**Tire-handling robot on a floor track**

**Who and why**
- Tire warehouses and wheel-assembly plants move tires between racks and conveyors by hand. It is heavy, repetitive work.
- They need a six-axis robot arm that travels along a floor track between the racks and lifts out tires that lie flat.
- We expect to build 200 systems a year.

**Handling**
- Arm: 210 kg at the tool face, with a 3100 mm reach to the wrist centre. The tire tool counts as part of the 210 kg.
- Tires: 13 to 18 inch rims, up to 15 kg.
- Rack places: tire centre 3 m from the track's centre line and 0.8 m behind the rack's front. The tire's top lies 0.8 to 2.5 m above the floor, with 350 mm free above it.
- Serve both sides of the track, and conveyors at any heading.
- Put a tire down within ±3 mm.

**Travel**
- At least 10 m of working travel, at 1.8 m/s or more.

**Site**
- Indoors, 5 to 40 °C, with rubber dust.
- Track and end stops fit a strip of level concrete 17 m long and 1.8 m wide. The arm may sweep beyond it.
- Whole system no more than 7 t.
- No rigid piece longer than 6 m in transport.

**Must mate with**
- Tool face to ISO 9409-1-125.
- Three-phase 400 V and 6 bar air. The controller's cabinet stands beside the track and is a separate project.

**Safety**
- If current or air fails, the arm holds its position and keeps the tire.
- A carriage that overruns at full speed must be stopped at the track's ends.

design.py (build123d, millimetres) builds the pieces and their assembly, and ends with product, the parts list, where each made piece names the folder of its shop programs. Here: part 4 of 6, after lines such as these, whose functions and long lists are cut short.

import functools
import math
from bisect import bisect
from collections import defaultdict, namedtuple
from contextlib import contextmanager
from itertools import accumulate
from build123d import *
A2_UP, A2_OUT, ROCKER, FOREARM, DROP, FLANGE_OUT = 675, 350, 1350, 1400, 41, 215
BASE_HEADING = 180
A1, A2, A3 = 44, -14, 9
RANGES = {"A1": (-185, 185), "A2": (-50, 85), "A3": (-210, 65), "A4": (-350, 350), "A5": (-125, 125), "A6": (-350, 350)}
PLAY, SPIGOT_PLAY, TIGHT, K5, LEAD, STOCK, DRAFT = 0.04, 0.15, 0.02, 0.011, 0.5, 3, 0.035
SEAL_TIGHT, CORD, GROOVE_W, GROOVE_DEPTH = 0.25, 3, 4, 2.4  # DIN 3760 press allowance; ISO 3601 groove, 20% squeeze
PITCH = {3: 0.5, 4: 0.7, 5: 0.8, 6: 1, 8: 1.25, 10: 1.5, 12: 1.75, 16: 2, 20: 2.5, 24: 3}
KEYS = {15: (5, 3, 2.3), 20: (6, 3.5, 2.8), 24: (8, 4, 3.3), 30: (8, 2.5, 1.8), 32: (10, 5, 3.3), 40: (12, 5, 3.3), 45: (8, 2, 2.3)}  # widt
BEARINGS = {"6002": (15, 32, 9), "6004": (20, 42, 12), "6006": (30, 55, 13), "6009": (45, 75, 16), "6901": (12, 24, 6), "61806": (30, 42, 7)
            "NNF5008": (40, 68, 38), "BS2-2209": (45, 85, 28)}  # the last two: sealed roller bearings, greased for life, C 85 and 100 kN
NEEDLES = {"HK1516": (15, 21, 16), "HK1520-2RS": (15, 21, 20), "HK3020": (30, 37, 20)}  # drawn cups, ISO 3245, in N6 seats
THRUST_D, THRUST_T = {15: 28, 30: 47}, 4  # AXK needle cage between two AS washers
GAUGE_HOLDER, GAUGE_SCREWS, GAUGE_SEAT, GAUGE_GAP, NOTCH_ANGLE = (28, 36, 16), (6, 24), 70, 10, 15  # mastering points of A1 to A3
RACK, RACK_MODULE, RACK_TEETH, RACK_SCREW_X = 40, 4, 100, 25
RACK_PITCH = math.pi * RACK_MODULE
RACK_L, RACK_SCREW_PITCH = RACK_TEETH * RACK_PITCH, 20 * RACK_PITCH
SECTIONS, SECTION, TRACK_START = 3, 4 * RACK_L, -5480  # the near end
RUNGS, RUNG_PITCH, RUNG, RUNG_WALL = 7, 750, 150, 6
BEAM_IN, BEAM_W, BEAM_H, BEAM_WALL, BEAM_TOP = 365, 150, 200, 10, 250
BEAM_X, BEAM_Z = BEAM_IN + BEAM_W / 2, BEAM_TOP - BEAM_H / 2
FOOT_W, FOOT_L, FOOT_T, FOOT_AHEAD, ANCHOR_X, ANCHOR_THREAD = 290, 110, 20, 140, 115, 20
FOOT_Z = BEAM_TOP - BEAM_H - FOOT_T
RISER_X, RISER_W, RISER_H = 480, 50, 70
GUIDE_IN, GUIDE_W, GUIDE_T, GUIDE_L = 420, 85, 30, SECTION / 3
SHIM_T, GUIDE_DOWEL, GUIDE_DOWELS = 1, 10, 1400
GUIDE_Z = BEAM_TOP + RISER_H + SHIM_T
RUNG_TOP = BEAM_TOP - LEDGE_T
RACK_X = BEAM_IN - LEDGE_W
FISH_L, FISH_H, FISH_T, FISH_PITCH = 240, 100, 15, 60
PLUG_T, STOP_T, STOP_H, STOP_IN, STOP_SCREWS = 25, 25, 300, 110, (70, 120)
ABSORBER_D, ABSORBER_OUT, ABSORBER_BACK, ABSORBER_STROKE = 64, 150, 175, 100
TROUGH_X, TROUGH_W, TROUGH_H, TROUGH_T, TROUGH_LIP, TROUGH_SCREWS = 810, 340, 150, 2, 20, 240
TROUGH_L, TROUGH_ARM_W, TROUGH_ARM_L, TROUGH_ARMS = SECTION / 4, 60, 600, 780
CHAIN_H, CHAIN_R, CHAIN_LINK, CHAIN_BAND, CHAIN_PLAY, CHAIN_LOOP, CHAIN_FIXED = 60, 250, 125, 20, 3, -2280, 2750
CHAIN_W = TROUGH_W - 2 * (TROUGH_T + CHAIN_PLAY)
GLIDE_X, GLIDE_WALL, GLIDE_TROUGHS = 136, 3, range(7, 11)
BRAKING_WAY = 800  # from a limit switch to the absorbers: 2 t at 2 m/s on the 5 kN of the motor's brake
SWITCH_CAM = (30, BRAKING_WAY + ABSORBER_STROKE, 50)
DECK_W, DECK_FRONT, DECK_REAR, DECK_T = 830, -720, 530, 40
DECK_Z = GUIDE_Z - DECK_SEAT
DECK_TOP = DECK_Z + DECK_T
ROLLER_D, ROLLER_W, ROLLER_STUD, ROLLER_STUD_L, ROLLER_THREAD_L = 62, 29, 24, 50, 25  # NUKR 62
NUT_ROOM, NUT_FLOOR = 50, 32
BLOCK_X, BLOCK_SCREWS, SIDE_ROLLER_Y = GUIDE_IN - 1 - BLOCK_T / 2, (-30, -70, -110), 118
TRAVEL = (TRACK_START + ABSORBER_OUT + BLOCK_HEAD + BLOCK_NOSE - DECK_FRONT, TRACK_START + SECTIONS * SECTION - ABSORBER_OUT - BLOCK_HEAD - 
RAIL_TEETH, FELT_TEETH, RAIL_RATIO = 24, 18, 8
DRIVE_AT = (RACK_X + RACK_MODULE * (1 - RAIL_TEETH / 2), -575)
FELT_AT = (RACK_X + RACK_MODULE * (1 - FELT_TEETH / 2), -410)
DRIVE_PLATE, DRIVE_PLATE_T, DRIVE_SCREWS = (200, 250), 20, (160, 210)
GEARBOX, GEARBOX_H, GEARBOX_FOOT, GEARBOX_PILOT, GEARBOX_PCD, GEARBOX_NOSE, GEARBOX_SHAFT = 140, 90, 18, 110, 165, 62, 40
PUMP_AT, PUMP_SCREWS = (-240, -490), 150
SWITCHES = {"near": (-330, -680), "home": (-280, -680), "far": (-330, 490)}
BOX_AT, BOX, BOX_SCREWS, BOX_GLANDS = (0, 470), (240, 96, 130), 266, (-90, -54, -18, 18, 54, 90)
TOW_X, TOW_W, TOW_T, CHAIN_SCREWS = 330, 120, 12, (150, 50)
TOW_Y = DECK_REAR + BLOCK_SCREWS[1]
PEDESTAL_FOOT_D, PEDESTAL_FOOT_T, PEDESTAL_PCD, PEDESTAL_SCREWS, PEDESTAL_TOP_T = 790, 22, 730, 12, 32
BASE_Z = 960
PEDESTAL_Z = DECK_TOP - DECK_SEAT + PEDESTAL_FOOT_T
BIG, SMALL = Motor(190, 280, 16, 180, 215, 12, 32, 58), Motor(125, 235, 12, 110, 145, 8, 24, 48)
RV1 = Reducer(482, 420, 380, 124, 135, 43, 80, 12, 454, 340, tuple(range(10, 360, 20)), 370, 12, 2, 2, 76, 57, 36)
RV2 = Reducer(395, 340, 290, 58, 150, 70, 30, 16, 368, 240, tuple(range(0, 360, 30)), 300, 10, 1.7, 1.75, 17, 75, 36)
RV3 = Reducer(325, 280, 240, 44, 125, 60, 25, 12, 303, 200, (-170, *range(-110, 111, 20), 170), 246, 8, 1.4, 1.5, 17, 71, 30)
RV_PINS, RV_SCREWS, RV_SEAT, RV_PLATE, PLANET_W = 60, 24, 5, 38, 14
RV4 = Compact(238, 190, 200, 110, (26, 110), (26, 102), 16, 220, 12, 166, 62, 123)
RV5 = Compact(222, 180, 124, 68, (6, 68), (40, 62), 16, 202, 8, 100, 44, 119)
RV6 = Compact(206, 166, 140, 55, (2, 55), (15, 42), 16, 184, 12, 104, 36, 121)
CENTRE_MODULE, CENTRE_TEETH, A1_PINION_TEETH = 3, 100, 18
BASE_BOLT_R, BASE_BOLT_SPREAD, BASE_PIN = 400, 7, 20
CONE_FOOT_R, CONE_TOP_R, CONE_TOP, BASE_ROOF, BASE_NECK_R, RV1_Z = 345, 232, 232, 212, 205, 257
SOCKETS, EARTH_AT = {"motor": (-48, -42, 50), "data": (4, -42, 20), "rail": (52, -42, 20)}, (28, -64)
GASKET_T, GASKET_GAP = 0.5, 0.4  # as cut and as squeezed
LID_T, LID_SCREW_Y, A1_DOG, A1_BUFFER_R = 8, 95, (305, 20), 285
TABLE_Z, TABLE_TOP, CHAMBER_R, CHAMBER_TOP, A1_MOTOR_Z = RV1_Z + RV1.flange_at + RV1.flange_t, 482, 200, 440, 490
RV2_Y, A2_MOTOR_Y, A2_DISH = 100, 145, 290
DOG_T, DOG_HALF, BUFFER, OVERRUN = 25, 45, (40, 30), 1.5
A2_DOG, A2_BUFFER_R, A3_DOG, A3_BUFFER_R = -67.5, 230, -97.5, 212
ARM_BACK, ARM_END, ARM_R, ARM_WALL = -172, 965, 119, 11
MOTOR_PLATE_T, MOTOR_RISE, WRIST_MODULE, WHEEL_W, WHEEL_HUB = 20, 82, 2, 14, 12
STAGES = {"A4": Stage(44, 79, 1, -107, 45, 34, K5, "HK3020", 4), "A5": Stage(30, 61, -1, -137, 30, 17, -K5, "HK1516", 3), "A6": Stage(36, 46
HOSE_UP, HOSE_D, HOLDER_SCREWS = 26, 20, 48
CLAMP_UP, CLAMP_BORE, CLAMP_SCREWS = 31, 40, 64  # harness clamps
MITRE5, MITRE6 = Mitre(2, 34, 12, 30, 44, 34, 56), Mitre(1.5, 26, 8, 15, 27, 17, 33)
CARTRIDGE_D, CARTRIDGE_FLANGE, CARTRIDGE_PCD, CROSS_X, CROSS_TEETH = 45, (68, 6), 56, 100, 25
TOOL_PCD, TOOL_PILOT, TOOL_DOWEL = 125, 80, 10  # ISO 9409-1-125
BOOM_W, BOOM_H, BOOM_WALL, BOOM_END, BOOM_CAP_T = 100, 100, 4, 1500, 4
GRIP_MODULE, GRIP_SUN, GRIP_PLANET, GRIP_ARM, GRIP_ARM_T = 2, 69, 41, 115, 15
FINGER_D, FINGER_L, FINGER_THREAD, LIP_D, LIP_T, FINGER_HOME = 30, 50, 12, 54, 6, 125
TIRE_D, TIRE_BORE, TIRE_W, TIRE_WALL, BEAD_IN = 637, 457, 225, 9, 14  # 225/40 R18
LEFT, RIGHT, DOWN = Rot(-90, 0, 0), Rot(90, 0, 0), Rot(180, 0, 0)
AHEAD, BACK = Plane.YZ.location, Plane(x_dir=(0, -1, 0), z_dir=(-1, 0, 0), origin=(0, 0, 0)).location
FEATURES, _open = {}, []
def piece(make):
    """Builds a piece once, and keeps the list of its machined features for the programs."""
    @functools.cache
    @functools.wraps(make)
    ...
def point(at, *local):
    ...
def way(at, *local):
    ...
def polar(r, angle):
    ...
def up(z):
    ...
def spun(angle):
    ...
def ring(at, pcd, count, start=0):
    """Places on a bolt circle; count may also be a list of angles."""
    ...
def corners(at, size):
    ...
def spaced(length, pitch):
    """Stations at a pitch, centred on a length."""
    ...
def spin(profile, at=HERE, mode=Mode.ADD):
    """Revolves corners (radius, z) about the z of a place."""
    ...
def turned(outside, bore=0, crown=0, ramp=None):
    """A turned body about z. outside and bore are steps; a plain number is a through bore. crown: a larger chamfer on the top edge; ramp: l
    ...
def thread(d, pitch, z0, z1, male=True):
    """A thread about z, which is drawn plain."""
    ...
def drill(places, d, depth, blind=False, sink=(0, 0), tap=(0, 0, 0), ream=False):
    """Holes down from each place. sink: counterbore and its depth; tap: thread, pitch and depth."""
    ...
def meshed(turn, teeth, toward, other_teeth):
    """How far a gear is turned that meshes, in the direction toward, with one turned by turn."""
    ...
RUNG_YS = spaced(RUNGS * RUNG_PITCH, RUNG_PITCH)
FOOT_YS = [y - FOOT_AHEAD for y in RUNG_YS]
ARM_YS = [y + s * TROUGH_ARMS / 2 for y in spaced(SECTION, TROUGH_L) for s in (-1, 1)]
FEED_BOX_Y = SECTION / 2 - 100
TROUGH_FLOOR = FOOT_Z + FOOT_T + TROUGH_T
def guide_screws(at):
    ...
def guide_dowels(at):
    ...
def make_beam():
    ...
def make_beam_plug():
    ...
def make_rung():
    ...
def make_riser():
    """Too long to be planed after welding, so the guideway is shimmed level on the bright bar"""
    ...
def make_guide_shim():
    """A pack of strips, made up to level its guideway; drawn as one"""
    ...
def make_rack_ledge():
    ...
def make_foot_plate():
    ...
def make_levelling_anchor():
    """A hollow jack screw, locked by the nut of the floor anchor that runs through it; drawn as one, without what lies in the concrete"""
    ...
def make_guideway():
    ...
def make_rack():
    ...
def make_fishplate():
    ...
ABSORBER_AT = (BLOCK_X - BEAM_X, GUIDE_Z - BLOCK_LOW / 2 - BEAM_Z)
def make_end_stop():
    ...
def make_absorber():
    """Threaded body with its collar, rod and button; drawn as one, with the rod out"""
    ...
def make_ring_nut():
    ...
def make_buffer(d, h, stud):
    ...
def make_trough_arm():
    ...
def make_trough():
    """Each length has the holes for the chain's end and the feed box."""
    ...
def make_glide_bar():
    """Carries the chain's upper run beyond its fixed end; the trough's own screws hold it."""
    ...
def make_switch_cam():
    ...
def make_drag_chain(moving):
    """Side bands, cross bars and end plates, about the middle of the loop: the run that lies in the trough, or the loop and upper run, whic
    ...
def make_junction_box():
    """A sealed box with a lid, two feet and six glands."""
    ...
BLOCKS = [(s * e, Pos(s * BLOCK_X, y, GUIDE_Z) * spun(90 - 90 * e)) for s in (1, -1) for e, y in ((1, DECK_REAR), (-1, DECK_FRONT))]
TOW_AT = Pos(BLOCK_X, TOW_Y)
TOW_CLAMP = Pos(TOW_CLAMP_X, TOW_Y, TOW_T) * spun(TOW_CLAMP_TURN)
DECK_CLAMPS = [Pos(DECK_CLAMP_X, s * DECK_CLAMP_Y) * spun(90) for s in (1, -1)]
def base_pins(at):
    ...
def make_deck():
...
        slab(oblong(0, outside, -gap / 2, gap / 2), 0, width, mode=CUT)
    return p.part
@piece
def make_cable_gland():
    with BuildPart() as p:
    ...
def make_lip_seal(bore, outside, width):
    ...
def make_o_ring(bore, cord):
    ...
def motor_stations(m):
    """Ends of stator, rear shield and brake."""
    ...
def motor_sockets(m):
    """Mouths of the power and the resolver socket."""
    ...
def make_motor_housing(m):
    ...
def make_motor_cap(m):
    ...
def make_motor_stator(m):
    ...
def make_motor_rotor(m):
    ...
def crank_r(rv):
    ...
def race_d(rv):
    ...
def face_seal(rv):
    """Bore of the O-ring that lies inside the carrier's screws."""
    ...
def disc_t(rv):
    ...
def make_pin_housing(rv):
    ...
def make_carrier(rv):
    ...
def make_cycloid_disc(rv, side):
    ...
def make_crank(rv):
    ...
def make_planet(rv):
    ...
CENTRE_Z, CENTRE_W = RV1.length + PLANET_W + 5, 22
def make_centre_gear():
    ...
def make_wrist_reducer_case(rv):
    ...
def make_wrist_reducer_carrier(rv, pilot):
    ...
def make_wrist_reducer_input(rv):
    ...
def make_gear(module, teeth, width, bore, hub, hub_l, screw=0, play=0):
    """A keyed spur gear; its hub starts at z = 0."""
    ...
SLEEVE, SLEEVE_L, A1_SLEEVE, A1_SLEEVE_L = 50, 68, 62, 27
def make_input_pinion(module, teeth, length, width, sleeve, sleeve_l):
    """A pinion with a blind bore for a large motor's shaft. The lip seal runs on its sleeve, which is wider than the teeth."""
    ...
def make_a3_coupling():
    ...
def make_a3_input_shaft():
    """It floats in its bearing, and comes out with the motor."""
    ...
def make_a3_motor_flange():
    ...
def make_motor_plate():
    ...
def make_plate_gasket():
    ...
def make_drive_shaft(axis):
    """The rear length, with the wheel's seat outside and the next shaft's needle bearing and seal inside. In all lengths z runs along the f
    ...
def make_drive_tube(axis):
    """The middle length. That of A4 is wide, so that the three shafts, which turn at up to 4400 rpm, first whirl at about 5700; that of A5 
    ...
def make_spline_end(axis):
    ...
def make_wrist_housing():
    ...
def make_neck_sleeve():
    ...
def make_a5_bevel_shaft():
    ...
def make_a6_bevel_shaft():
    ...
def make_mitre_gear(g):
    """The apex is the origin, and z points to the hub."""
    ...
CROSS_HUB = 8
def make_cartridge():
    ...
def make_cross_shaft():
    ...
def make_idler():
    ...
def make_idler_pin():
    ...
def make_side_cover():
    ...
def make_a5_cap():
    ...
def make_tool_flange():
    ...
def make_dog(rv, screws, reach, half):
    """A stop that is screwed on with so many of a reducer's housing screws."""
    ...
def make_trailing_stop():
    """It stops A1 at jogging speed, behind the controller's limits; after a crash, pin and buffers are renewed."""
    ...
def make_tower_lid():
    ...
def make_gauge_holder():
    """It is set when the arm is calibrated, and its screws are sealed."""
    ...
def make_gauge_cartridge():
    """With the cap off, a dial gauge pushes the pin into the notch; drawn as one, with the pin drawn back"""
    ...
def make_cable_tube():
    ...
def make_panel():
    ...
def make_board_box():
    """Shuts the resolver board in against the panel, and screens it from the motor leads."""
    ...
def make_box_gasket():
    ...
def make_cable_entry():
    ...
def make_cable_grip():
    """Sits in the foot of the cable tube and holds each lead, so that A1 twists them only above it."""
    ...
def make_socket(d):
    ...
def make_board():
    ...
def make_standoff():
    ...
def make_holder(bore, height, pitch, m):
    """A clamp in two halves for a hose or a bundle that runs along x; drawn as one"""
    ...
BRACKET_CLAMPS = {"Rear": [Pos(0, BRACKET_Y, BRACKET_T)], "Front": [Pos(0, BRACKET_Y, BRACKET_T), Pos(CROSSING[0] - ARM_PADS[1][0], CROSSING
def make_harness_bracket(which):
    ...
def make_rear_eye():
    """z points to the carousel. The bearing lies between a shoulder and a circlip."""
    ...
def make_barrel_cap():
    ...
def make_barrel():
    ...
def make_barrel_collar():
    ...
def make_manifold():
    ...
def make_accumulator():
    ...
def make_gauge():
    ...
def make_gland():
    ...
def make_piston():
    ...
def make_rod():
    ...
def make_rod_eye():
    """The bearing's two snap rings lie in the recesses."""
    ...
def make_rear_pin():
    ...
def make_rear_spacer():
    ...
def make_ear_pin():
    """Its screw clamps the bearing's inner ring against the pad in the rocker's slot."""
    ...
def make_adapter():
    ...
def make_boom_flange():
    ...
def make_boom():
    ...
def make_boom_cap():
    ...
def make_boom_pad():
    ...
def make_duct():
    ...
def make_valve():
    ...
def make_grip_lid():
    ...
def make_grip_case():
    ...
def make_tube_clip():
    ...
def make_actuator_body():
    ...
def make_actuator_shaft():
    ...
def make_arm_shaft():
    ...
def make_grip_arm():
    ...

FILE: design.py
@piece
def make_finger():
    with BuildPart() as p:
        turned((-GRIP_ARM_T, FINGER_THREAD, -3, FINGER_THREAD - 2.5, 0, FINGER_D, FINGER_L, LIP_D, FINGER_L + LIP_T))
        thread(FINGER_THREAD, PITCH[FINGER_THREAD], -GRIP_ARM_T, -3)
        drill([Pos(FINGER_D / 2, 0, 10) * AHEAD], 6, FINGER_D)  # for a tommy bar
    return p.part


@piece
def make_tire():
    """z = 0 is the inside of one bead."""
    r, big, t, mid = TIRE_BORE / 2, TIRE_D / 2, TIRE_WALL, TIRE_W / 2 - BEAD_IN - TIRE_WALL
    half = [(big - t, -BEAD_IN, 26), (r + 45, -BEAD_IN, 20), (r + 16, 0, 0), (r, 0, 0), (r, -t, 0), (r + 14, -t, 0), (r + 42, -t - BEAD_IN, 26), (big, -t - BEAD_IN, 34)]
    half += [(big - deep, mid - z + dz, 0) for z in (58, 22) for deep, dz in ((0, 0), (4, 1), (4, 7), (0, 8))]
    with BuildPart() as p:
        spin(half + [(u, 2 * mid - v, f) for u, v, f in half[::-1]])
    return p.part


# ---------------------------------------------------------------- parts list

ORANGE, BLUE_GREY, BLACK, LIGHT_GREY = "#e8641e paint", "#97a3b8 paint", "#1c1c1e paint", "#c9ccd0 paint"
S235, S355, C45, CRMO, CASE_STEEL, IRON = "mild steel S235", "structural steel S355", "steel C45", "alloy steel 42CrMo4", "case-hardening steel 16MnCr5", "ductile iron"
ALU, CAST_ALU, SHAFT_STEEL, NBR = "aluminium 6061-T6", "aluminium A356", "hardened shaft steel", "rubber NBR"
PIECES, SHAPES = {}, {}
A1_PINION_L = A1_MOTOR_Z - 6 - RV1_Z - CENTRE_Z + 1
A2_PINION_L = A2_MOTOR_Y - 6 - RV2_Y + RV2.length + PLANET_W + 3


def make_rail_pinion():
    """Shrunk on, 0.05 tight: the fit alone holds three times the drive's peak torque."""
    return make_gear(RACK_MODULE, RAIL_TEETH, RACK, GEARBOX_SHAFT, 66, RAIL_PINION_HUB, 0, -PLAY)


def make_a1_pinion():
    return make_input_pinion(CENTRE_MODULE, A1_PINION_TEETH, A1_PINION_L, CENTRE_W + 2, A1_SLEEVE, A1_SLEEVE_L)


def make_a2_pinion():
    return make_input_pinion(RV2.module, RV2.sun, A2_PINION_L, PLANET_W + 2, SLEEVE, SLEEVE_L)


def pinion_hub(axis):
    return STAGES[axis].at + WHEEL_HUB - ARM_BACK + GASKET_GAP + MOTOR_PLATE_T - 6


def make_wrist_pinion(axis):
    return make_gear(WRIST_MODULE, STAGES[axis].pinion, WHEEL_W, SMALL.shaft, 42, pinion_hub(axis), 6)


def make_wrist_wheel(axis):
    return make_gear(WRIST_MODULE, STAGES[axis].wheel, WHEEL_W, STAGES[axis].shaft, STAGES[axis].shaft + 17, WHEEL_HUB, 0, STAGES[axis].fit - TIGHT)


def make_cross_gear():
    return make_gear(WRIST_MODULE, CROSS_TEETH, WHEEL_W, MITRE6.bore, 23, CROSS_HUB - 0.1, 0, TIGHT + PLAY)


def make_grip_gear(teeth):
    return make_gear(GRIP_MODULE, teeth, 16, 20, 27.5, 4)


def make_a1_dog():
    return make_dog(RV1, 3, A1_DOG[0], A1_DOG[1])


def make_a2_dog():
    return make_dog(RV2, 4, A2_BUFFER_R + 20, DOG_HALF)


def make_a3_dog():
    return make_dog(RV3, 4, A3_BUFFER_R + 20, DOG_HALF)


def threads_of(shape):
    found = []
    for f in FEATURES[id(shape)]:
        if f["kind"] == "thread":
            found.append({"male": f["male"], "d": f["d"], "pitch": f["pitch"], "from": [0, 0, f["z0"]], "to": [0, 0, f["z1"]]})
        elif f["kind"] == "hole" and f["tap"][0]:
            found.append({"male": False, "d": f["tap"][0], "pitch": f["tap"][1], "from": point(f["at"]), "to": point(f["at"], 0, 0, -f["tap"][2])})
    return {"threads": found} if found else {}


def made(name, shape, material, finish="steel", threaded=False):
    SHAPES[name] = shape
    PIECES[name] = {"folder": name.lower().replace(" ", "_"), "material": material, "finish": finish, **(threads_of(shape) if threaded else {})}


def bought(name, shape, what, grams, finish="steel", material="steel", **more):
    SHAPES[name] = shape
    PIECES[name] = {"bought": what, "grams": round(grams, 1), "finish": finish, "material": material, **threads_of(shape), **more}
    return name


def standard(name, shape, what):
    SHAPES[name], PIECES[name] = shape, {"bought": what}
    return name


def steel_grams(shape):
    return shape.volume * 0.00785


def list_made_pieces():
    for name, make in (("Beam", make_beam), ("Beam plug", make_beam_plug), ("Rung", make_rung), ("Riser", make_riser), ("Rack ledge", make_rack_ledge), ("Foot plate", make_foot_plate),
                       ("Fishplate", make_fishplate), ("End stop", make_end_stop), ("Trough arm", make_trough_arm), ("Switch cam", make_switch_cam)):
        made(name, make(), S235, BLUE_GREY)
    made("Guideway", make_guideway(), C45)
    made("Guide shim", make_guide_shim(), "galvanised steel DX51D", "zinc steel")
    made("Rack", make_rack(), C45)
    made("Trough", make_trough(), "galvanised steel DX51D", "zinc steel")
    made("Glide bar", make_glide_bar(), "aluminium 6063-T6", "aluminium")
    for name, make in (("Deck", make_deck), ("Drive plate", make_drive_plate), ("Pedestal tube", make_pedestal_tube), ("Pedestal foot", make_pedestal_foot), ("Pedestal top", make_pedestal_top),
                       ("A2 dog", make_a2_dog), ("A3 dog", make_a3_dog), ("Boom", make_boom), ("Boom flange", make_boom_flange), ("Boom cap", make_boom_cap), ("Boom pad", make_boom_pad)):
        made(name, make(), S355, ORANGE)
    made("Right roller block", make_roller_block(1), C45, ORANGE)
    made("Left roller block", make_roller_block(-1), C45, ORANGE)
    made("Tow plate", make_tow_plate(), S235, "zinc steel")
    made("Felt axle", make_felt_axle(), C45, threaded=True)
    made("Base", make_base(), IRON, BLACK)
    for name, make, material in (("Carousel", make_carousel, IRON), ("Rocker", make_rocker, IRON), ("Forearm", make_forearm, CAST_ALU), ("Wrist body", make_wrist_body, IRON),
                                 ("Swing housing", make_swing_housing, CAST_ALU), ("Motor plate", make_motor_plate, ALU), ("A3 motor flange", make_a3_motor_flange, ALU),
                                 ("Wrist housing", make_wrist_housing, ALU), ("Side cover", make_side_cover, ALU), ("A5 cap", make_a5_cap, ALU), ("Adapter", make_adapter, ALU)):
        made(name, make(), material, ORANGE)
    for name, make in (("A1 dog", make_a1_dog), ("Tower lid", make_tower_lid), ("Rear eye", make_rear_eye), ("Barrel cap", make_barrel_cap), ("Barrel collar", make_barrel_collar), ("Manifold", make_manifold)):
        made(name, make(), S355, BLACK)
    made("Barrel", make_barrel(), S355, BLACK, threaded=True)
    made("Panel", make_panel(), "aluminium 5052-H32", "aluminium")
    made("Resolver board", make_board(), "FR4", "green plastic")
    made("Board box", make_board_box(), ALU, "aluminium")
    for name, make in (("Box gasket", make_box_gasket), ("Plate gasket", make_plate_gasket), ("Cable grip", make_cable_grip)):
        made(name, make(), NBR, "black rubber")
    for which in BRACKET_CLAMPS:
        made(f"{which} harness bracket", make_harness_bracket(which), S235, BLACK)
    made("Gauge holder", make_gauge_holder(), C45, "blackened steel")
    made("Cable tube", make_cable_tube(), ALU, "black anodised aluminium")
    made("Gland", make_gland(), "phosphor bronze", "bronze", threaded=True)
    made("Piston", make_piston(), "cast iron", threaded=True)
    made("Rod", make_rod(), CRMO, "chrome", threaded=True)
    made("Rod eye", make_rod_eye(), C45, "blackened steel", threaded=True)
    for name, make in (("Trailing stop", make_trailing_stop), ("Rear pin", make_rear_pin), ("Ear pin", make_ear_pin), ("A5 bevel shaft", make_a5_bevel_shaft), ("A6 bevel shaft", make_a6_bevel_shaft),
                       ("Cross shaft", make_cross_shaft), ("Tool flange", make_tool_flange)):
        made(name, make(), CRMO)
    for name, make in (("Rear spacer", make_rear_spacer), ("A3 coupling", make_a3_coupling), ("Neck sleeve", make_neck_sleeve), ("Cartridge", make_cartridge), ("Idler pin", make_idler_pin)):
        made(name, make(), C45)
    for name, shape in (("Rail pinion", make_rail_pinion()), ("A1 pinion", make_a1_pinion()), ("A2 pinion", make_a2_pinion()), ("A3 input shaft", make_a3_input_shaft()), ("Cross gear", make_cross_gear()),
                        ("Idler", make_idler()), ("Grip centre gear", make_grip_gear(GRIP_SUN)), ("Grip arm gear", make_grip_gear(GRIP_PLANET))):
        made(name, shape, CASE_STEEL)
    for axis in STAGES:
        made(f"{axis} pinion", make_wrist_pinion(axis), CASE_STEEL)
        made(f"{axis} wheel", make_wrist_wheel(axis), CASE_STEEL)
        made(f"{axis} drive shaft", make_drive_shaft(axis), SHAFT_STEEL if axis == "A6" else CRMO)
        if axis != "A6":
            made(f"{axis} drive tube", make_drive_tube(axis), CRMO)
        made(f"{axis} spline end", make_spline_end(axis), CRMO)
    made("Duct", make_duct(), "aluminium 6063-T6", "aluminium")
    made("Grip lid", make_grip_lid(), ALU, "black anodised aluminium")
    made("Grip case", make_grip_case(), ALU, "black anodised aluminium")
    made("Arm shaft", make_arm_shaft(), S355, "blackened steel")
    made("Grip arm", make_grip_arm(), S355, "blackened steel", threaded=True)
    made("Finger", make_finger(), C45, "blackened steel", threaded=True)
    for name in ("Deck", "Motor plate"):
        PIECES[name].update(threads_of(SHAPES[name]))


def list_bought_pieces():
    for size, m, kg, rating in (("Large", BIG, 26, "5.5 kW, 30 N m at 23 A, 80 N m peak, up to 5300 rpm,"), ("Small", SMALL, 10.5, "2.5 kW, 8 N m at 8.5 A, 18 N m peak, up to 7000 rpm,")):
        what = f"AC servo motor 400 V {rating} with shaft seal, 24 V brake and resolver"
        _, _, shield, brake = motor_stations(m)
        for part, shape, share, finish in (("housing", make_motor_housing(m), 200, BLACK), ("cap", make_motor_cap(m), 80, BLACK), ("stator", make_motor_stator(m), 380, "copper"), ("rotor", make_motor_rotor(m), 190, "steel"),
                                           ("bearing", make_roller_cage(m.shaft + 6, 2 * m.shaft + 8, 16), 8, "steel"), ("brake", make_ring(m.shaft + 6.5, 0.78 * m.side, brake - shield), 110, "blackened steel"),
                                           ("resolver", make_ring(16.5, 0.78 * m.side, 14), 10, "brass")):
            bought(f"{size} motor {part}", shape, what, kg * share, finish)
        bought(f"{size} motor seal", make_lip_seal(m.shaft + 6, m.shaft + 16, 7), what, 15, "black rubber", "rubber FKM")
    for axis, rv, kg, rating, paint in (("A1", RV1, 118, "hollow, 3900 N m", BLACK), ("A2", RV2, 84, "7000 N m", ORANGE), ("A3", RV3, 48, "4900 N m", ORANGE)):
        what = f"cycloidal reducer {rv.flange} mm, {rating}"
        parts = [("pin housing", make_pin_housing(rv), 1), ("carrier", make_carrier(rv), 1), ("first disc", make_cycloid_disc(rv, 1), 1), ("second disc", make_cycloid_disc(rv, -1), 1),
                 ("crank", make_crank(rv), 3), ("planet", make_planet(rv), 3), ("main bearing", make_ring(rv.carrier + PLAY, race_d(rv), 17), 2)] + [("centre gear", make_centre_gear(), 1)] * (rv is RV1)
        whole = sum(shape.volume * count for _, shape, count in parts)
        for part, shape, _ in parts:
            bought(f"{axis} {part}", shape, what, round(1000 * kg * shape.volume / whole), paint if part == "pin housing" else "steel")
        bought(f"{axis} lip seal", make_lip_seal(rv.carrier, race_d(rv), 10), what, 150, "black rubber", "rubber NBR")
    for axis, rv, kg, pilot, torque in (("A4", RV4, 24, 130, 1200), ("A5", RV5, 13, 76, 1200), ("A6", RV6, 10, TOOL_PILOT, 780)):
        parts = {"case": make_wrist_reducer_case(rv), "carrier": make_wrist_reducer_carrier(rv, pilot), "input": make_wrist_reducer_input(rv)} | ({"end bearing": make_ring(25 + PLAY, 32 + K5, 4)} if rv is RV5 else {})
        for part, shape in parts.items():
            bought(f"{axis} reducer {part}", shape, f"cycloidal reducer {rv.flange} mm, {rv.ratio}:1, {torque} N m, with output bearing and seals",
                   round(1000 * kg * shape.volume / sum(s.volume for s in parts.values())), ORANGE if part in ("case", "carrier") else "steel")
    for part, make, grams, finish in (("case", make_gearbox_case, 11000, BLACK), ("output", make_gearbox_output, 4000, "steel"), ("input", make_gearbox_input, 900, "steel")):
        bought(f"Rail gearbox {part}", make(), "planetary gearbox 140 mm, 8:1, 600 N m", grams, finish)
    for name, what, eccentric in (("Roller", "cam roller NUKR 62", False), ("Eccentric roller", "cam roller with eccentric collar NUKRE 62", True)):
        bought(f"{name} stud", make_roller_stud(eccentric), what, 350 + 30 * eccentric)
        bought(name, make_roller(), what, 450)
    bought("Sword pin", make_sword_pin(BASE_PIN, 60, PEDESTAL_TOP_T), "hardened diamond locating pin 20 x 60", 125)
    bought("Levelling anchor", make_levelling_anchor(), "levelling foot M20x1.5 with M12 floor anchor", 550, "zinc steel")
    bought("Shock absorber", make_absorber(), "hydraulic shock absorber M64x2, stroke 100, 3400 J", 3900, "blackened steel")
    bought("Ring nut", make_ring_nut(), "slotted ring nut M64x2", 200, "blackened steel")
    bought("Buffer", make_buffer(*BUFFER, 10), "polyurethane buffer 40 x 30 with M10 stud", 70, "black rubber", "TPU")
    # The four links at the lowered moving end bend both ways, and to no less than the chain's radius
    for name, moving, grams in (("Drag chain lower run", False, 20100), ("Drag chain upper run", True, 13800)):
        bought(name, make_drag_chain(moving), f"gliding drag chain {CHAIN_W} x {CHAIN_H}, R{CHAIN_R}, 8.5 m, with four reverse-bend links", grams, "#4a4c50 plastic", "PA6-GF30")
    bought("Junction box", make_junction_box(), "junction box IP65 with terminals and glands", 3500, LIGHT_GREY, "aluminium")
    bought("Grease pump", make_grease_pump(), "grease pump 24 V 20 W with reservoir", 5000, "#3a3a3c plastic", "PA6-GF30")
    bought("Felt pinion", make_felt_pinion(), "felt lubricating pinion, 18 teeth, module 4", 60, "#d9d2b8 plastic", "felt")
    bought("Rail switch", make_proximity_switch(18, DECK_TOP - RUNG_TOP - SWITCH_CAM[2] - 4), "inductive switch M18, 24 V", 120, "nickel", "brass")
    bought("Tire sensor", make_proximity_switch(18, BOOM_H), "ultrasonic sensor M18, 24 V", 90, "nickel", "brass")
    for name, (_, _, d) in SOCKETS.items():
        bought(f"{name.title()} socket", make_socket(d), f"keyed circular {name} socket M{d}x1.5, its leads potted in a backshell", 5 * d, "nickel", "brass")
    bought("Standoff", make_standoff(), "hexagon spacer M3 x 12, male and female", 2, "brass", "brass")
    bought("Hose holder", make_holder(HOSE_D + 1, HOSE_UP, HOLDER_SCREWS, 8), "hose holder for 20 mm conduit", 45, "black plastic", "PA6")
    bought("Harness clamp", make_holder(CLAMP_BORE, CLAMP_UP, CLAMP_SCREWS, 6), "rubber-lined harness clamp, 40 mm", 60, "black plastic", "PA6")
    bought("Cable entry", make_cable_entry(), "split cable entry IP65 with strain relief, for seven 6 mm leads", 70, "black plastic", "PA6")
    bought("Tube clip", make_tube_clip(), "tube clip for three 6 mm tubes", 10, "black plastic", "PA6")
    bought("Gauge cartridge", make_gauge_cartridge(), "mastering cartridge M8x1 with cap", 25)
    bought("Drain plug", make_plug(18, 1.5, 0), "taper screw plug DIN 906 M18x1.5", 17, "zinc steel")
    bought("Key hole plug", make_sealing_cap(), "rubber-coated sealing cap VK 32 x 7", 10, "black rubber", "rubber NBR")
    bought("Breather", make_fitting(5, PITCH[5], 6, 14, 20), "sintered breather filter M5", 14, "brass", "brass")
    bought("Oil plug", make_plug(18, 1.5, 4), "magnetic screw plug DIN 908 M18x1.5", 30, "zinc steel")
    bought("Wrist plug", make_plug(10, 1, 3), "screw plug DIN 908 M10x1", 9, "zinc steel")
    bought("Manifold plug", make_plug(12, 1.5, 0), "taper screw plug M12x1.5 with rupture disc, 330 bar", 7, "zinc steel")
    bought("Filling coupling", make_fitting(12, 1.5, 10, 17, 26), "hydraulic filling coupling M12x1.5 with seal, check valve and cap, 630 bar", 45, "zinc steel")
    bought("Earth stud", make_fitting(6, PITCH[6], 8, 10, 18), "earth stud M6 with toothed washer and cable lug", 12, "brass", "brass")
    bought("Accumulator", make_accumulator(), "hydraulic diaphragm accumulator 0.75 L, 330 bar, nitrogen", 4200, BLACK)
    bought("Gauge", make_gauge(), "pressure gauge 50 mm, 400 bar", 150, "stainless steel")
    bought("A5 mitre gear", make_mitre_gear(MITRE5), "hardened mitre gear, module 2, 34 teeth", 280)
    bought("A6 mitre gear", make_mitre_gear(MITRE6), "hardened mitre gear, module 1.5, 26 teeth", 70)
    bought("Actuator body", make_actuator_body(), "air rotary vane actuator 30 N m at 6 bar, with two position switches", 1100, "black anodised aluminium", "aluminium")
    bought("Actuator shaft", make_actuator_shaft(), PIECES["Actuator body"]["bought"], 700)
    bought("Valve", make_valve(), "5/2 double solenoid valve 24 V 2 W with check valve, pressure switch and sensor inputs", 350, "black plastic", "aluminium")
    bought("Tire", make_tire(), "tire 225/40 R18", 9500, "black rubber", "rubber NR", prop=True)


# ---------------------------------------------------------------- putting it together

PLACES, BODIES = defaultdict(list), defaultdict(list)
JOINS, JOINTS, COUPLES, CABLES, STEPS = [], [], [], [], [[]]
FROM_ABOVE, FROM_BELOW = [0, 0, 1], [0, 0, -1]

BASE_AT = up(BASE_Z) * spun(BASE_HEADING)
CAROUSEL_AT = BASE_AT * spun(A1)
ROCKER_AT = CAROUSEL_AT * SHOULDER * Rot(0, A2, 0)
ARM_AT = ROCKER_AT * up(ROCKER) * Rot(0, A3, 0)
CENTRE_AT = ARM_AT * Pos(FOREARM, 0, -DROP)
# The wrist holds the boom level and square to the track.
_boom = way(CENTRE_AT.inverse() * BASE_AT, 1, 0, 0)
A4, A5 = math.degrees(math.atan2(-_boom[1], _boom[2])), -math.degrees(math.acos(_boom[0]))
WRIST_AT = CENTRE_AT * Rot(A4, 0, 0)
SWING_AT = WRIST_AT * Rot(0, A5, 0)
_left = way(SWING_AT.inverse() * BASE_AT, 0, 1, 0)
A6 = math.degrees(math.atan2(_left[2], _left[1]))
TOOL_AT = SWING_AT * Pos(FLANGE_OUT, 0) * Rot(A6, 0, 0)


def place(name, body, at):
    PLACES[name].append(at)
    BODIES[body].append(f"{name}-{len(PLACES[name])}")
    return BODIES[body][-1]


def step(names, side, travel):
    STEPS[-1].append({"put": names, **({"from": side, "travel": travel} if STEPS[-1] else {})})


def lead_in(names, *moves):
    """A step whose way has corners; the moves lead from its place outward."""
    STEPS[-1].append({"put": names, "path": list(moves)})


def put(name, body, places, side=1, travel=150, join=None, to=None):
    """Fits copies of a piece. side: the way they come from, or 1 and -1 for along their own z."""
    several = isinstance(places, list)
    places = places if several else [places]
    names = [place(name, body, at) for at in places]
    step(names, side if isinstance(side, list) else way(places[0], 0, 0, side), travel)
    JOINS.extend([n, other, join] for n in names for other in ([] if not join else to if isinstance(to, list) else [to]))
    return names if several else names[0]


@contextmanager
def aside(name, side, travel):
    """What is put within is built on the bench, and then fitted as one."""
    first = not STEPS[-1]
    STEPS.append([])
    yield
    steps = STEPS.pop()
    STEPS[-1] += [{"group": name, "steps": steps}, {"put": ["@" + name], **({} if first else {"from": side, "travel": travel})}]


def screws(m, length, body, places, singly=False, travel=5):
    for batch in places if singly else [places]:
        put(standard(f"Screw M{m}x{length}", make_cap_screw(m, length), f"ISO4762 M{m}x{length}"), body, batch, travel=length + travel)


def dowels(d, length, body, places, part, side=1):
    put(standard(f"Dowel {d}x{length}", make_dowel(d, length), f"ISO2338 {d}x{length}"), body, places, side, length + 5, "press", part)


def sword_pin(d, length, body, at, partner, part):
    """A diamond pin, sunk by half. It is relieved towards its partner, the dowel or pilot that locates the same piece."""
    shape, (x, y, _) = make_sword_pin(d, length, length / 2), point(at.inverse() * partner)
    name = bought(f"Sword pin {d}x{length}", shape, f"hardened diamond locating pin {d} x {length}", steel_grams(shape))
    put(name, body, at * spun(math.degrees(math.atan2(y, x))), 1, length + 5, "press", part)


def set_screw(m, length, body, at, bore, z):
    """A set screw whose tip bears on the key."""
    name = standard(f"Set screw M{m}x{length}", make_set_screw(m, length), f"ISO4026 M{m}x{length}")
    put(name, body, at * Pos(bore / 2 + KEYS[bore][2] - 0.3 + length, 0, z) * AHEAD, travel=20)


def fit_key(d, z, length, body, at, shaft):
    shape = make_key(d, length)
    put(bought(f"Key {length} for shaft {d}", shape, f"parallel key {KEYS[d][0]} x {KEYS[d][1] + KEYS[d][2] - 0.3:g} x {length}, for a {d} mm shaft", steel_grams(shape)), body, at * up(z), way(at, 1, 0, 0), 20, "press", shaft)


def bearing(number, at, inner_body, outer_body, side=1, shaft=None, housing=None, travel=60):
    bore, outside, width = BEARINGS[number]
    names = []
    for part, shape, body, seat_in in (("inner", make_bearing_ring(number, False), inner_body, shaft), ("outer", make_bearing_ring(number, True), outer_body, housing)):
        name = f"Bearing {number} {part} ring"
        if number in ("6002", "6004", "6901"):
            standard(name, shape, f"BEARING {number}")
        else:
            bought(name, shape, f"sealed bearing {number}, {bore} x {outside} x {width}", 0.75 * steel_grams(shape))
        names.append(place(name, body, at))
        JOINS.extend([[names[-1], seat_in, "press"]] * bool(seat_in))
    step(names, way(at, 0, 0, side), travel)
    return names


def needle_bearing(number, body, at, housing, side):
    shape, (bore, outside, width) = make_needle_bearing(number), NEEDLES[number]
    put(bought(f"Needle bearing {number}", shape, f"drawn-cup needle bearing {number}, {bore} x {outside} x {width}", 0.75 * steel_grams(shape)), body, at, side, 60, "press", housing)


def thrust_bearing(bore):
    shape = make_ring(bore + 0.1, THRUST_D[bore], THRUST_T - PLAY)
    return bought(f"Thrust bearing {bore}", shape, f"needle thrust bearing with washers, {bore} x {THRUST_D[bore]} x {THRUST_T}", 0.8 * steel_grams(shape))


def lip_seal(bore, outside, width, body, at, housing, side=1):
    """The oil lies on its -z side."""
    name = bought(f"Lip seal {bore}x{outside}", make_lip_seal(bore, outside + SEAL_TIGHT, width), f"shaft seal DIN 3760 {bore} x {outside} x {width}", outside * width / 16, "black rubber", "rubber FKM")
    put(name, body, at, side, 40, "press", housing)


def o_ring(bore, cord, body, at, side, travel=60):
    put(standard(f"O ring {bore}", make_o_ring(bore, cord), f"ORING {bore}x{cord}"), body, at, side, travel)


def harness_clamp(body, at, screw_l=16):
    put("Harness clamp", body, at, travel=40)
    screws(6, screw_l, body, clamp_screws(at * up(6)))


def mastering_point(body, at, turn=0):
    """At the axis's zero the cartridge's pin stands over the notch in the reducer's flange."""
    length, _, height = GAUGE_HOLDER
    with aside(f"{body} mastering point", way(at), 30):
        put("Gauge holder", body, at * spun(turn))
        put("Gauge cartridge", body, at * Pos(length / 2, 0, height / 2) * AHEAD, travel=45)
    screws(4, 20, body, gauge_screws(at * spun(turn) * up(height - 4)))


def hinge(name, on, at, moves=None, **more):
    JOINTS.append({"name": name, "type": "hinge", "on": on, "moves": moves or name, "at": point(at), "axis": way(at), **more})


def main_axis(name, on, moves, at, pose):
    hinge(name, on, at, moves, range=[round(limit - pose, 1) for limit in RANGES[name]])


def couple(follows, drive, ratio, between, **more):
    COUPLES.append({"follows": follows, "drive": drive, "ratio": ratio, "between": between, **more})


MOTORS = {}


@contextmanager
def motor(axis, size, body, at, turn, screw_l, travel):
    """Fits a motor; within, its pinion goes on the shaft, whose place is given with z pointing out of the motor."""
    m, rotor = BIG if size == "Large" else SMALL, f"{axis} rotor"
    _, _, shield, brake = motor_stations(m)
    # A wrist rotor's turn is the sum of a share for each axis that its shaft passes, and its own; the bearings' cages take those shares
    shares = [f"{rotor} with {other}" for other in CARRIED.get(axis, ())]
    with aside(f"{axis} motor", way(at), travel):
        fixed = [place(f"{size} motor {part}", body, at * up(z)) for part, z in (("stator", 0), ("housing", 0), ("seal", -4), ("cap", 0), ("brake", shield), ("resolver", brake + 4))]
        fixed += [place(f"{size} motor bearing", cage, at * up(z)) for cage, z in zip([*shares, body, body], (4, shield - 16))]
        MOTORS[axis] = {"by": [fixed[0], place(f"{size} motor rotor", rotor, at * spun(turn))], "sockets": [at * s for s in motor_sockets(m)]}
        step(fixed + MOTORS[axis]["by"][1:], way(at), travel)
        yield at * spun(turn) * DOWN * up(6)
    screws(m.screw, screw_l, body, motor_screws(m, at * up(m.flange)))
    for outer, inner in zip([body, *shares], [*shares, rotor]):
        hinge(inner, outer, at * DOWN)


def reducer(axis, rv, at, turn, carrier_body, housing_body, sense, side):
    """Fits a main reducer whose pin housing stands turned against its carrier; its sun has a tooth on x."""
    names = [place(f"{axis} carrier", carrier_body, at), place(f"{axis} pin housing", housing_body, at * spun(turn)), place(f"{axis} lip seal", housing_body, at * up(21) * DOWN)]
    names += [place(f"{axis} main bearing", housing_body, at * up(z)) for z in (RV_PLATE - 16, rv.length - 31)]
    for k, crank in enumerate(ring(at, 2 * crank_r(rv), 3)):
        body = f"{axis} crank {k + 1}"
        names += [place(f"{axis} crank", body, crank * spun(RV_PINS * turn)), place(f"{axis} planet", body, crank * up(rv.length + 2) * spun(meshed(0, rv.sun, 120 * k, rv.planet)))]
        hinge(body, carrier_body, crank * up(rv.length / 2))
        if k or rv is not RV3:
            couple(body, f"{axis} first disc", -1, [names[-2], f"{axis} first disc-1"], unit=True)
        else:
            couple(body, axis, sense * RV_PINS, [names[-2], names[0]], unit=True)
    for which, throw, z in (("first", rv.throw, RV_PLATE + 2), ("second", -rv.throw, RV_PLATE + 4 + disc_t(rv))):
        body, centre = f"{axis} {which} disc", at * Pos(*polar(throw, RV_PINS * turn), z)
        names.append(place(body, body, centre))
        hinge(body, f"{axis} crank 1", centre * Pos(crank_r(rv), 0))
        if rv is RV3:
            couple(body, f"{axis} crank 1", -1, [names[-1], f"{axis} crank-1"], unit=True)
        else:
            couple(body, axis, -sense * RV_PINS, [names[-1], names[1]], unit=True)
    with aside(f"{axis} reducer", way(at, 0, 0, side), 300):
        step(names, way(at), 300)
        o_ring(rv.body - 5, CORD, housing_body, at * up(rv.flange_at + rv.flange_t + 2 + GROOVE_W / 2), 1, 80)
        o_ring(face_seal(rv), CORD, carrier_body, at * up(GROOVE_DEPTH / 2), -1, 20)
        if rv is RV1:
            # The centre gear comes loose with the reducer, and gets its bearing on the press table.
            with aside("centre gear with bearing", way(at), 80):
                gear = put("A1 centre gear", "A1 centre gear", at)
                bearing("61826", at * up(CENTRE_Z + CENTRE_W + 1), "A1 centre gear", housing_body, shaft=gear)


def housing_screws(rv, at, body, dog, angle, count, length):
    """Screws a pin housing on, with the stop dog under the longer screws."""
    put(dog, body, at * spun(angle) * up(rv.flange_at - DOG_T), -1)
    angles = [360 * k / RV_SCREWS for k in range(RV_SCREWS)]
    for extra in (0, DOG_T):
        chosen = [a for a in angles if (abs((a - angle + 180) % 360 - 180) < 180 * count / RV_SCREWS) == bool(extra)]
        screws(rv.screw, 10 * math.ceil((length + extra) / 10) if extra else length, body, [p * DOWN for p in ring(at * up(rv.flange_at - extra), rv.case_pcd, chosen)])

def build_track():
    for n in range(SECTIONS):
        mid = Pos(0, TRACK_START + (n + 0.5) * SECTION)
        sides = [mid * spun(a) for a in (0, 180)]
        with aside(f"track section {n + 1}", FROM_ABOVE, 500):
            beams = [put("Beam", "track", sides[0] * Pos(BEAM_X, 0, BEAM_Z))]
            rungs = put("Rung", "track", [mid * Pos(0, y, RUNG_TOP - RUNG / 2) for y in RUNG_YS], travel=300, join="weld", to=beams[0])
            beams.append(put("Beam", "track", sides[1] * Pos(BEAM_X, 0, BEAM_Z), [-1, 0, 0], join="weld", to=rungs))
            put("Rack ledge", "track", mid * Pos(RACK_X, 0, RUNG_TOP), join="weld", to=rungs)
            for s, side, beam in zip((1, -1), sides, beams):
                put("Riser", "track", side * Pos(RISER_X, 0, BEAM_TOP), join="weld", to=beam)
                put("Foot plate", "track", [mid * Pos(s * BEAM_X, y, FOOT_Z) for y in FOOT_YS], -1, join="weld", to=beam)
                if s > 0:
                    put("Trough arm", "track", [mid * Pos(TROUGH_X, y, FOOT_Z) for y in ARM_YS], -1, join="weld", to=beam)
                for end, facing in [(-1, RIGHT)] * (n == 0) + [(1, LEFT)] * (n == SECTIONS - 1):
                    put("Beam plug", "track", mid * Pos(s * BEAM_X, end * (SECTION / 2 - PLUG_T), BEAM_Z) * facing, join="weld", to=beam)
            for (x, y), reach in zip(SWITCHES.values(), (TRAVEL[0], TRAVEL[0] + RUNG_PITCH, TRAVEL[1])):
                cam_y = y + reach - math.copysign(BRAKING_WAY - SWITCH_CAM[1] / 2, reach)
                under = [rung for rung, rung_y in zip(rungs, RUNG_YS) if abs(cam_y - mid.position.Y - rung_y) < SWITCH_CAM[1] / 2 + RUNG / 4]
                if under:
                    put("Switch cam", "track", Pos(x, cam_y, RUNG_TOP), join="weld", to=under)
            put("Levelling anchor", "track", [mid * Pos(s * BEAM_X + t * ANCHOR_X, y) for s in (1, -1) for t in (1, -1) for y in FOOT_YS], -1, 100)
        for s in (1, -1) if n else ():
            at = mid * Pos(0, -SECTION / 2) * spun(90 - 90 * s) * Pos(BEAM_IN + BEAM_W, 0, BEAM_Z) * AHEAD
            put("Fishplate", "track", at)
            screws(10, 25, "track", [at * Pos(x, 0, FISH_T) for x in spaced(FISH_L, FISH_PITCH)])
    length, mid = SECTIONS * SECTION, Pos(0, TRACK_START + SECTIONS * SECTION / 2)
    guideways = [mid * spun(a) * Pos(RISER_X, y, GUIDE_Z) for a in (0, 180) for y in spaced(length, GUIDE_L)]
    put("Guide shim", "track", [at * up(-SHIM_T) for at in guideways])
    for turn in (0, 1):
        put("Rack", "track", [mid * Pos(RACK_X, y, BEAM_TOP) for y in spaced(length, RACK_L)[turn::2]])
        put("Guideway", "track", guideways[turn::2])
        put("Trough", "track", [mid * Pos(TROUGH_X, y, FOOT_Z + FOOT_T) for y in spaced(length, TROUGH_L)[turn::2]], travel=350)
    floor = mid * Pos(TROUGH_X, 0, TROUGH_FLOOR)
    screws(10, 45, "track", [mid * Pos(RACK_X + RACK_SCREW_X, y, BEAM_TOP + RACK - 11) for y in spaced(length, RACK_SCREW_PITCH)])
    screws(16, 40, "track", [at for guideway in guideways for at in guide_screws(guideway * up(GUIDE_T - 17))])
    # The guideways are set to line and gauge; then the risers are reamed through them for the dowels.
    for k, riser in enumerate(PLACES["Riser"], 1):
        dowels(GUIDE_DOWEL, 50, "track", [at for y in spaced(SECTION, GUIDE_L) for at in guide_dowels(riser * Pos(0, y, RISER_H + SHIM_T + GUIDE_T - 50))], f"Riser-{k}")
    troughs = [floor * Pos(0, y) for y in spaced(length, TROUGH_L)]
    put(standard("Trough screw", make_button_screw(8, 16), "ISO7380 M8x16"), "track",
        [at for k, trough in enumerate(troughs) if k not in GLIDE_TROUGHS for at in corners(trough, (TROUGH_SCREWS, TROUGH_ARMS))], travel=20)
    put("Glide bar", "track", [troughs[k] * spun(a) * Pos(GLIDE_X, 0) for k in GLIDE_TROUGHS for a in (0, 180)], travel=200)
    screws(8, 20, "track", [at for k in GLIDE_TROUGHS for at in corners(troughs[k] * up(GLIDE_WALL), (TROUGH_SCREWS, TROUGH_ARMS))], travel=CHAIN_H)


def build_carriage():
    deck, drive = up(DECK_TOP), Pos(*DRIVE_AT, DECK_TOP + DRIVE_PLATE_T)
    nearest = lambda name, at: f"{name}-{min(range(len(PLACES[name])), key=lambda k: (PLACES[name][k].position - at.position).length) + 1}"
    in_rack = lambda y, teeth: -((y - TRACK_START) / RACK_PITCH + 0.5) % 1 * 360 / teeth
    with aside("carriage", [0, -1, 0], DECK_REAR + 300 - TRACK_START):
        put("Deck", "carriage", up(DECK_Z))
        for k, (hand, block) in enumerate(BLOCKS):
            put("Right roller block" if hand > 0 else "Left roller block", "carriage", block, way(block, 0, 1, 0), 200)
            if not k:
                put("Tow plate", "carriage", deck * TOW_AT)
            screws(16, 65 if k else 80, "carriage", [block * Pos(0, y, DECK_T + TOW_T * (not k)) for y in BLOCK_SCREWS])
            for where, at in zip(("lower", "upper", "side"), (block * p for p in roller_places(hand))):
                body, kind = f"{where} roller {k + 1}", "Roller" if where == "lower" else "Eccentric roller"
                step([place(f"{kind} stud", "carriage", at), roller := place(kind, body, at)], way(at), 130)
                put(standard("Roller nut", make_nut(ROLLER_STUD, 36, 12), "ISO4035 M24x1.5"), "carriage", at * up(-NUT_FLOOR) * DOWN, travel=40)
                hinge(body, "carriage", at * up(ROLLER_W / 2))
                COUPLES.append({"follows": body, "drive": "rail", "between": [roller, nearest("Guideway", at)], "friction": True})
        felt = Pos(*FELT_AT, DECK_Z)
        with aside("felt pinion", FROM_BELOW, 120):
            put("Felt axle", "carriage", felt)
            put("Felt pinion", "felt pinion", Pos(*FELT_AT, BEAM_TOP + 5) * spun(in_rack(FELT_AT[1], FELT_TEETH)))
    JOINTS.insert(0, {"name": "rail", "type": "slide", "on": "track", "moves": "carriage", "at": [0, 0, GUIDE_Z], "axis": [0, 1, 0], "range": list(TRAVEL)})
    hinge("felt pinion", "carriage", felt)
    couple("felt pinion", "rail", -360 / FELT_TEETH / RACK_PITCH, ["Felt pinion-1", nearest("Rack", felt)])
    for end, y in ((-1, TRACK_START), (1, TRACK_START + SECTIONS * SECTION)):
        for s in (1, -1):
            at = Pos(s * BEAM_X, y + end * STOP_T / 2, BEAM_Z) * spun(90 - 90 * s) * RIGHT
            outward = RIGHT if end < 0 else LEFT
            absorber = Pos(s * BLOCK_X, y, BEAM_Z + ABSORBER_AT[1]) * outward
            with aside(f"{'near' if end < 0 else 'far'} {'left' if s < 0 else 'right'} end stop", [0, end, 0], ABSORBER_OUT + 50):
                put("End stop", "track", at * up(-STOP_T / 2))
                put("Shock absorber", "track", absorber * DOWN, travel=ABSORBER_BACK + 10)
                put("Ring nut", "track", absorber * up(STOP_T), travel=ABSORBER_BACK)
            screws(16, 50, "track", corners(Pos(s * BEAM_X, y + end * STOP_T, BEAM_Z) * outward, STOP_SCREWS))
    pinion = drive * spun(in_rack(DRIVE_AT[1], RAIL_TEETH))
    with aside("rail drive", FROM_ABOVE, 250):
        step([place("Rail gearbox case", "carriage", drive), place("Rail gearbox output", "rail pinion", pinion), place("Rail gearbox input", "rail rotor", drive)], FROM_ABOVE, 100)
        put("Drive plate", "carriage", deck * Pos(*DRIVE_AT), -1)
        screws(10, 25, "carriage", ring(drive * up(11 - DRIVE_PLATE_T) * DOWN, GEARBOX_PCD, 4, 45))
        hub = pinion * up(RAIL_PINION_Z) * DOWN
        put("Rail pinion", "rail pinion", hub, join="press", to="Rail gearbox output-1")
        put(bought("Pinion washer", make_ring(17, 50, 3), "hardened washer ISO 7093, 17 x 50 x 3", 41, "zinc steel"), "rail pinion", hub * up(RAIL_PINION_HUB + RACK))
        put(standard("Pinion screw", make_hex_bolt(16, 30), "ISO4017 M16x30"), "rail pinion", hub * up(RAIL_PINION_HUB + RACK + 3), travel=40)
    screws(12, 45, "carriage", corners(drive, DRIVE_SCREWS))
    with motor("rail", "Large", "carriage", drive * up(GEARBOX_H) * spun(90), -90, 40, 100):
        pass
    hinge("rail pinion", "carriage", drive * DOWN)
    couple("rail pinion", "rail", 360 / RAIL_TEETH / RACK_PITCH, ["Rail pinion-1", nearest("Rack", drive)])
    couple("rail rotor", "rail pinion", RAIL_RATIO, ["Rail gearbox input-1", "Rail gearbox output-1"], unit=True)
    with aside("pedestal", FROM_ABOVE, 500):
        put("Pedestal foot", "carriage", up(PEDESTAL_Z) * DOWN)
        put("Pedestal tube", "carriage", up(PEDESTAL_Z), join="weld", to="Pedestal foot-1")
        put("Pedestal top", "carriage", up(BASE_Z - PEDESTAL_TOP_T), join="weld", to="Pedestal tube-1")
    screws(20, 60, "carriage", ring(up(PEDESTAL_Z), PEDESTAL_PCD, PEDESTAL_SCREWS, 15), singly=True)
    for name, at in zip((standard("Base pin", make_dowel(BASE_PIN, 60), f"ISO2338 {BASE_PIN}x60"), "Sword pin"), base_pins(up(BASE_Z - PEDESTAL_TOP_T))):
        put(name, "carriage", at * spun(45), join="press", to="Pedestal top-1")
    for clamp in (TOW_CLAMP, *DECK_CLAMPS):
        harness_clamp("carriage", deck * clamp)
    put("Rail switch", "carriage", [deck * Pos(*at) for at in SWITCHES.values()])
    put("Grease pump", "carriage", deck * Pos(*PUMP_AT))
    screws(8, 20, "carriage", ring(deck * Pos(*PUMP_AT, 6), PUMP_SCREWS, 2))
    put("Junction box", "carriage", deck * Pos(*BOX_AT))
    screws(8, 16, "carriage", ring(deck * Pos(*BOX_AT, 4), BOX_SCREWS, 2))
    chain = Pos(TROUGH_X, CHAIN_LOOP, TROUGH_FLOOR + CHAIN_H / 2 + CHAIN_R)
    lead_in([place("Drag chain lower run", "track", chain), place("Drag chain upper run", "carriage", chain)], [0, 0, 8], [0, TRACK_START - CHAIN_FIXED - 300, 0])
    put("Junction box", "track", FEED_BOX_AT, travel=300)
    bolts = corners(Pos(TROUGH_X, CHAIN_FIXED + TOW_W / 2, TROUGH_FLOOR + 4), CHAIN_SCREWS) + ring(FEED_BOX_AT * up(4), BOX_SCREWS, 2)
    screws(8, 16, "track", bolts)
    put(standard("Nut M8", make_nut(8, 13, 6.8), "ISO4032 M8"), "track", [at * up(-4 - TROUGH_T) * DOWN for at in bolts], travel=15)
    screws(8, 16, "carriage", corners(deck * Pos(TROUGH_X, TOW_Y, TOW_T + 4), CHAIN_SCREWS))


FEED_BOX_AT = Pos(TROUGH_X, TRACK_START + (SECTIONS - 0.5) * SECTION + FEED_BOX_Y, TROUGH_FLOOR)
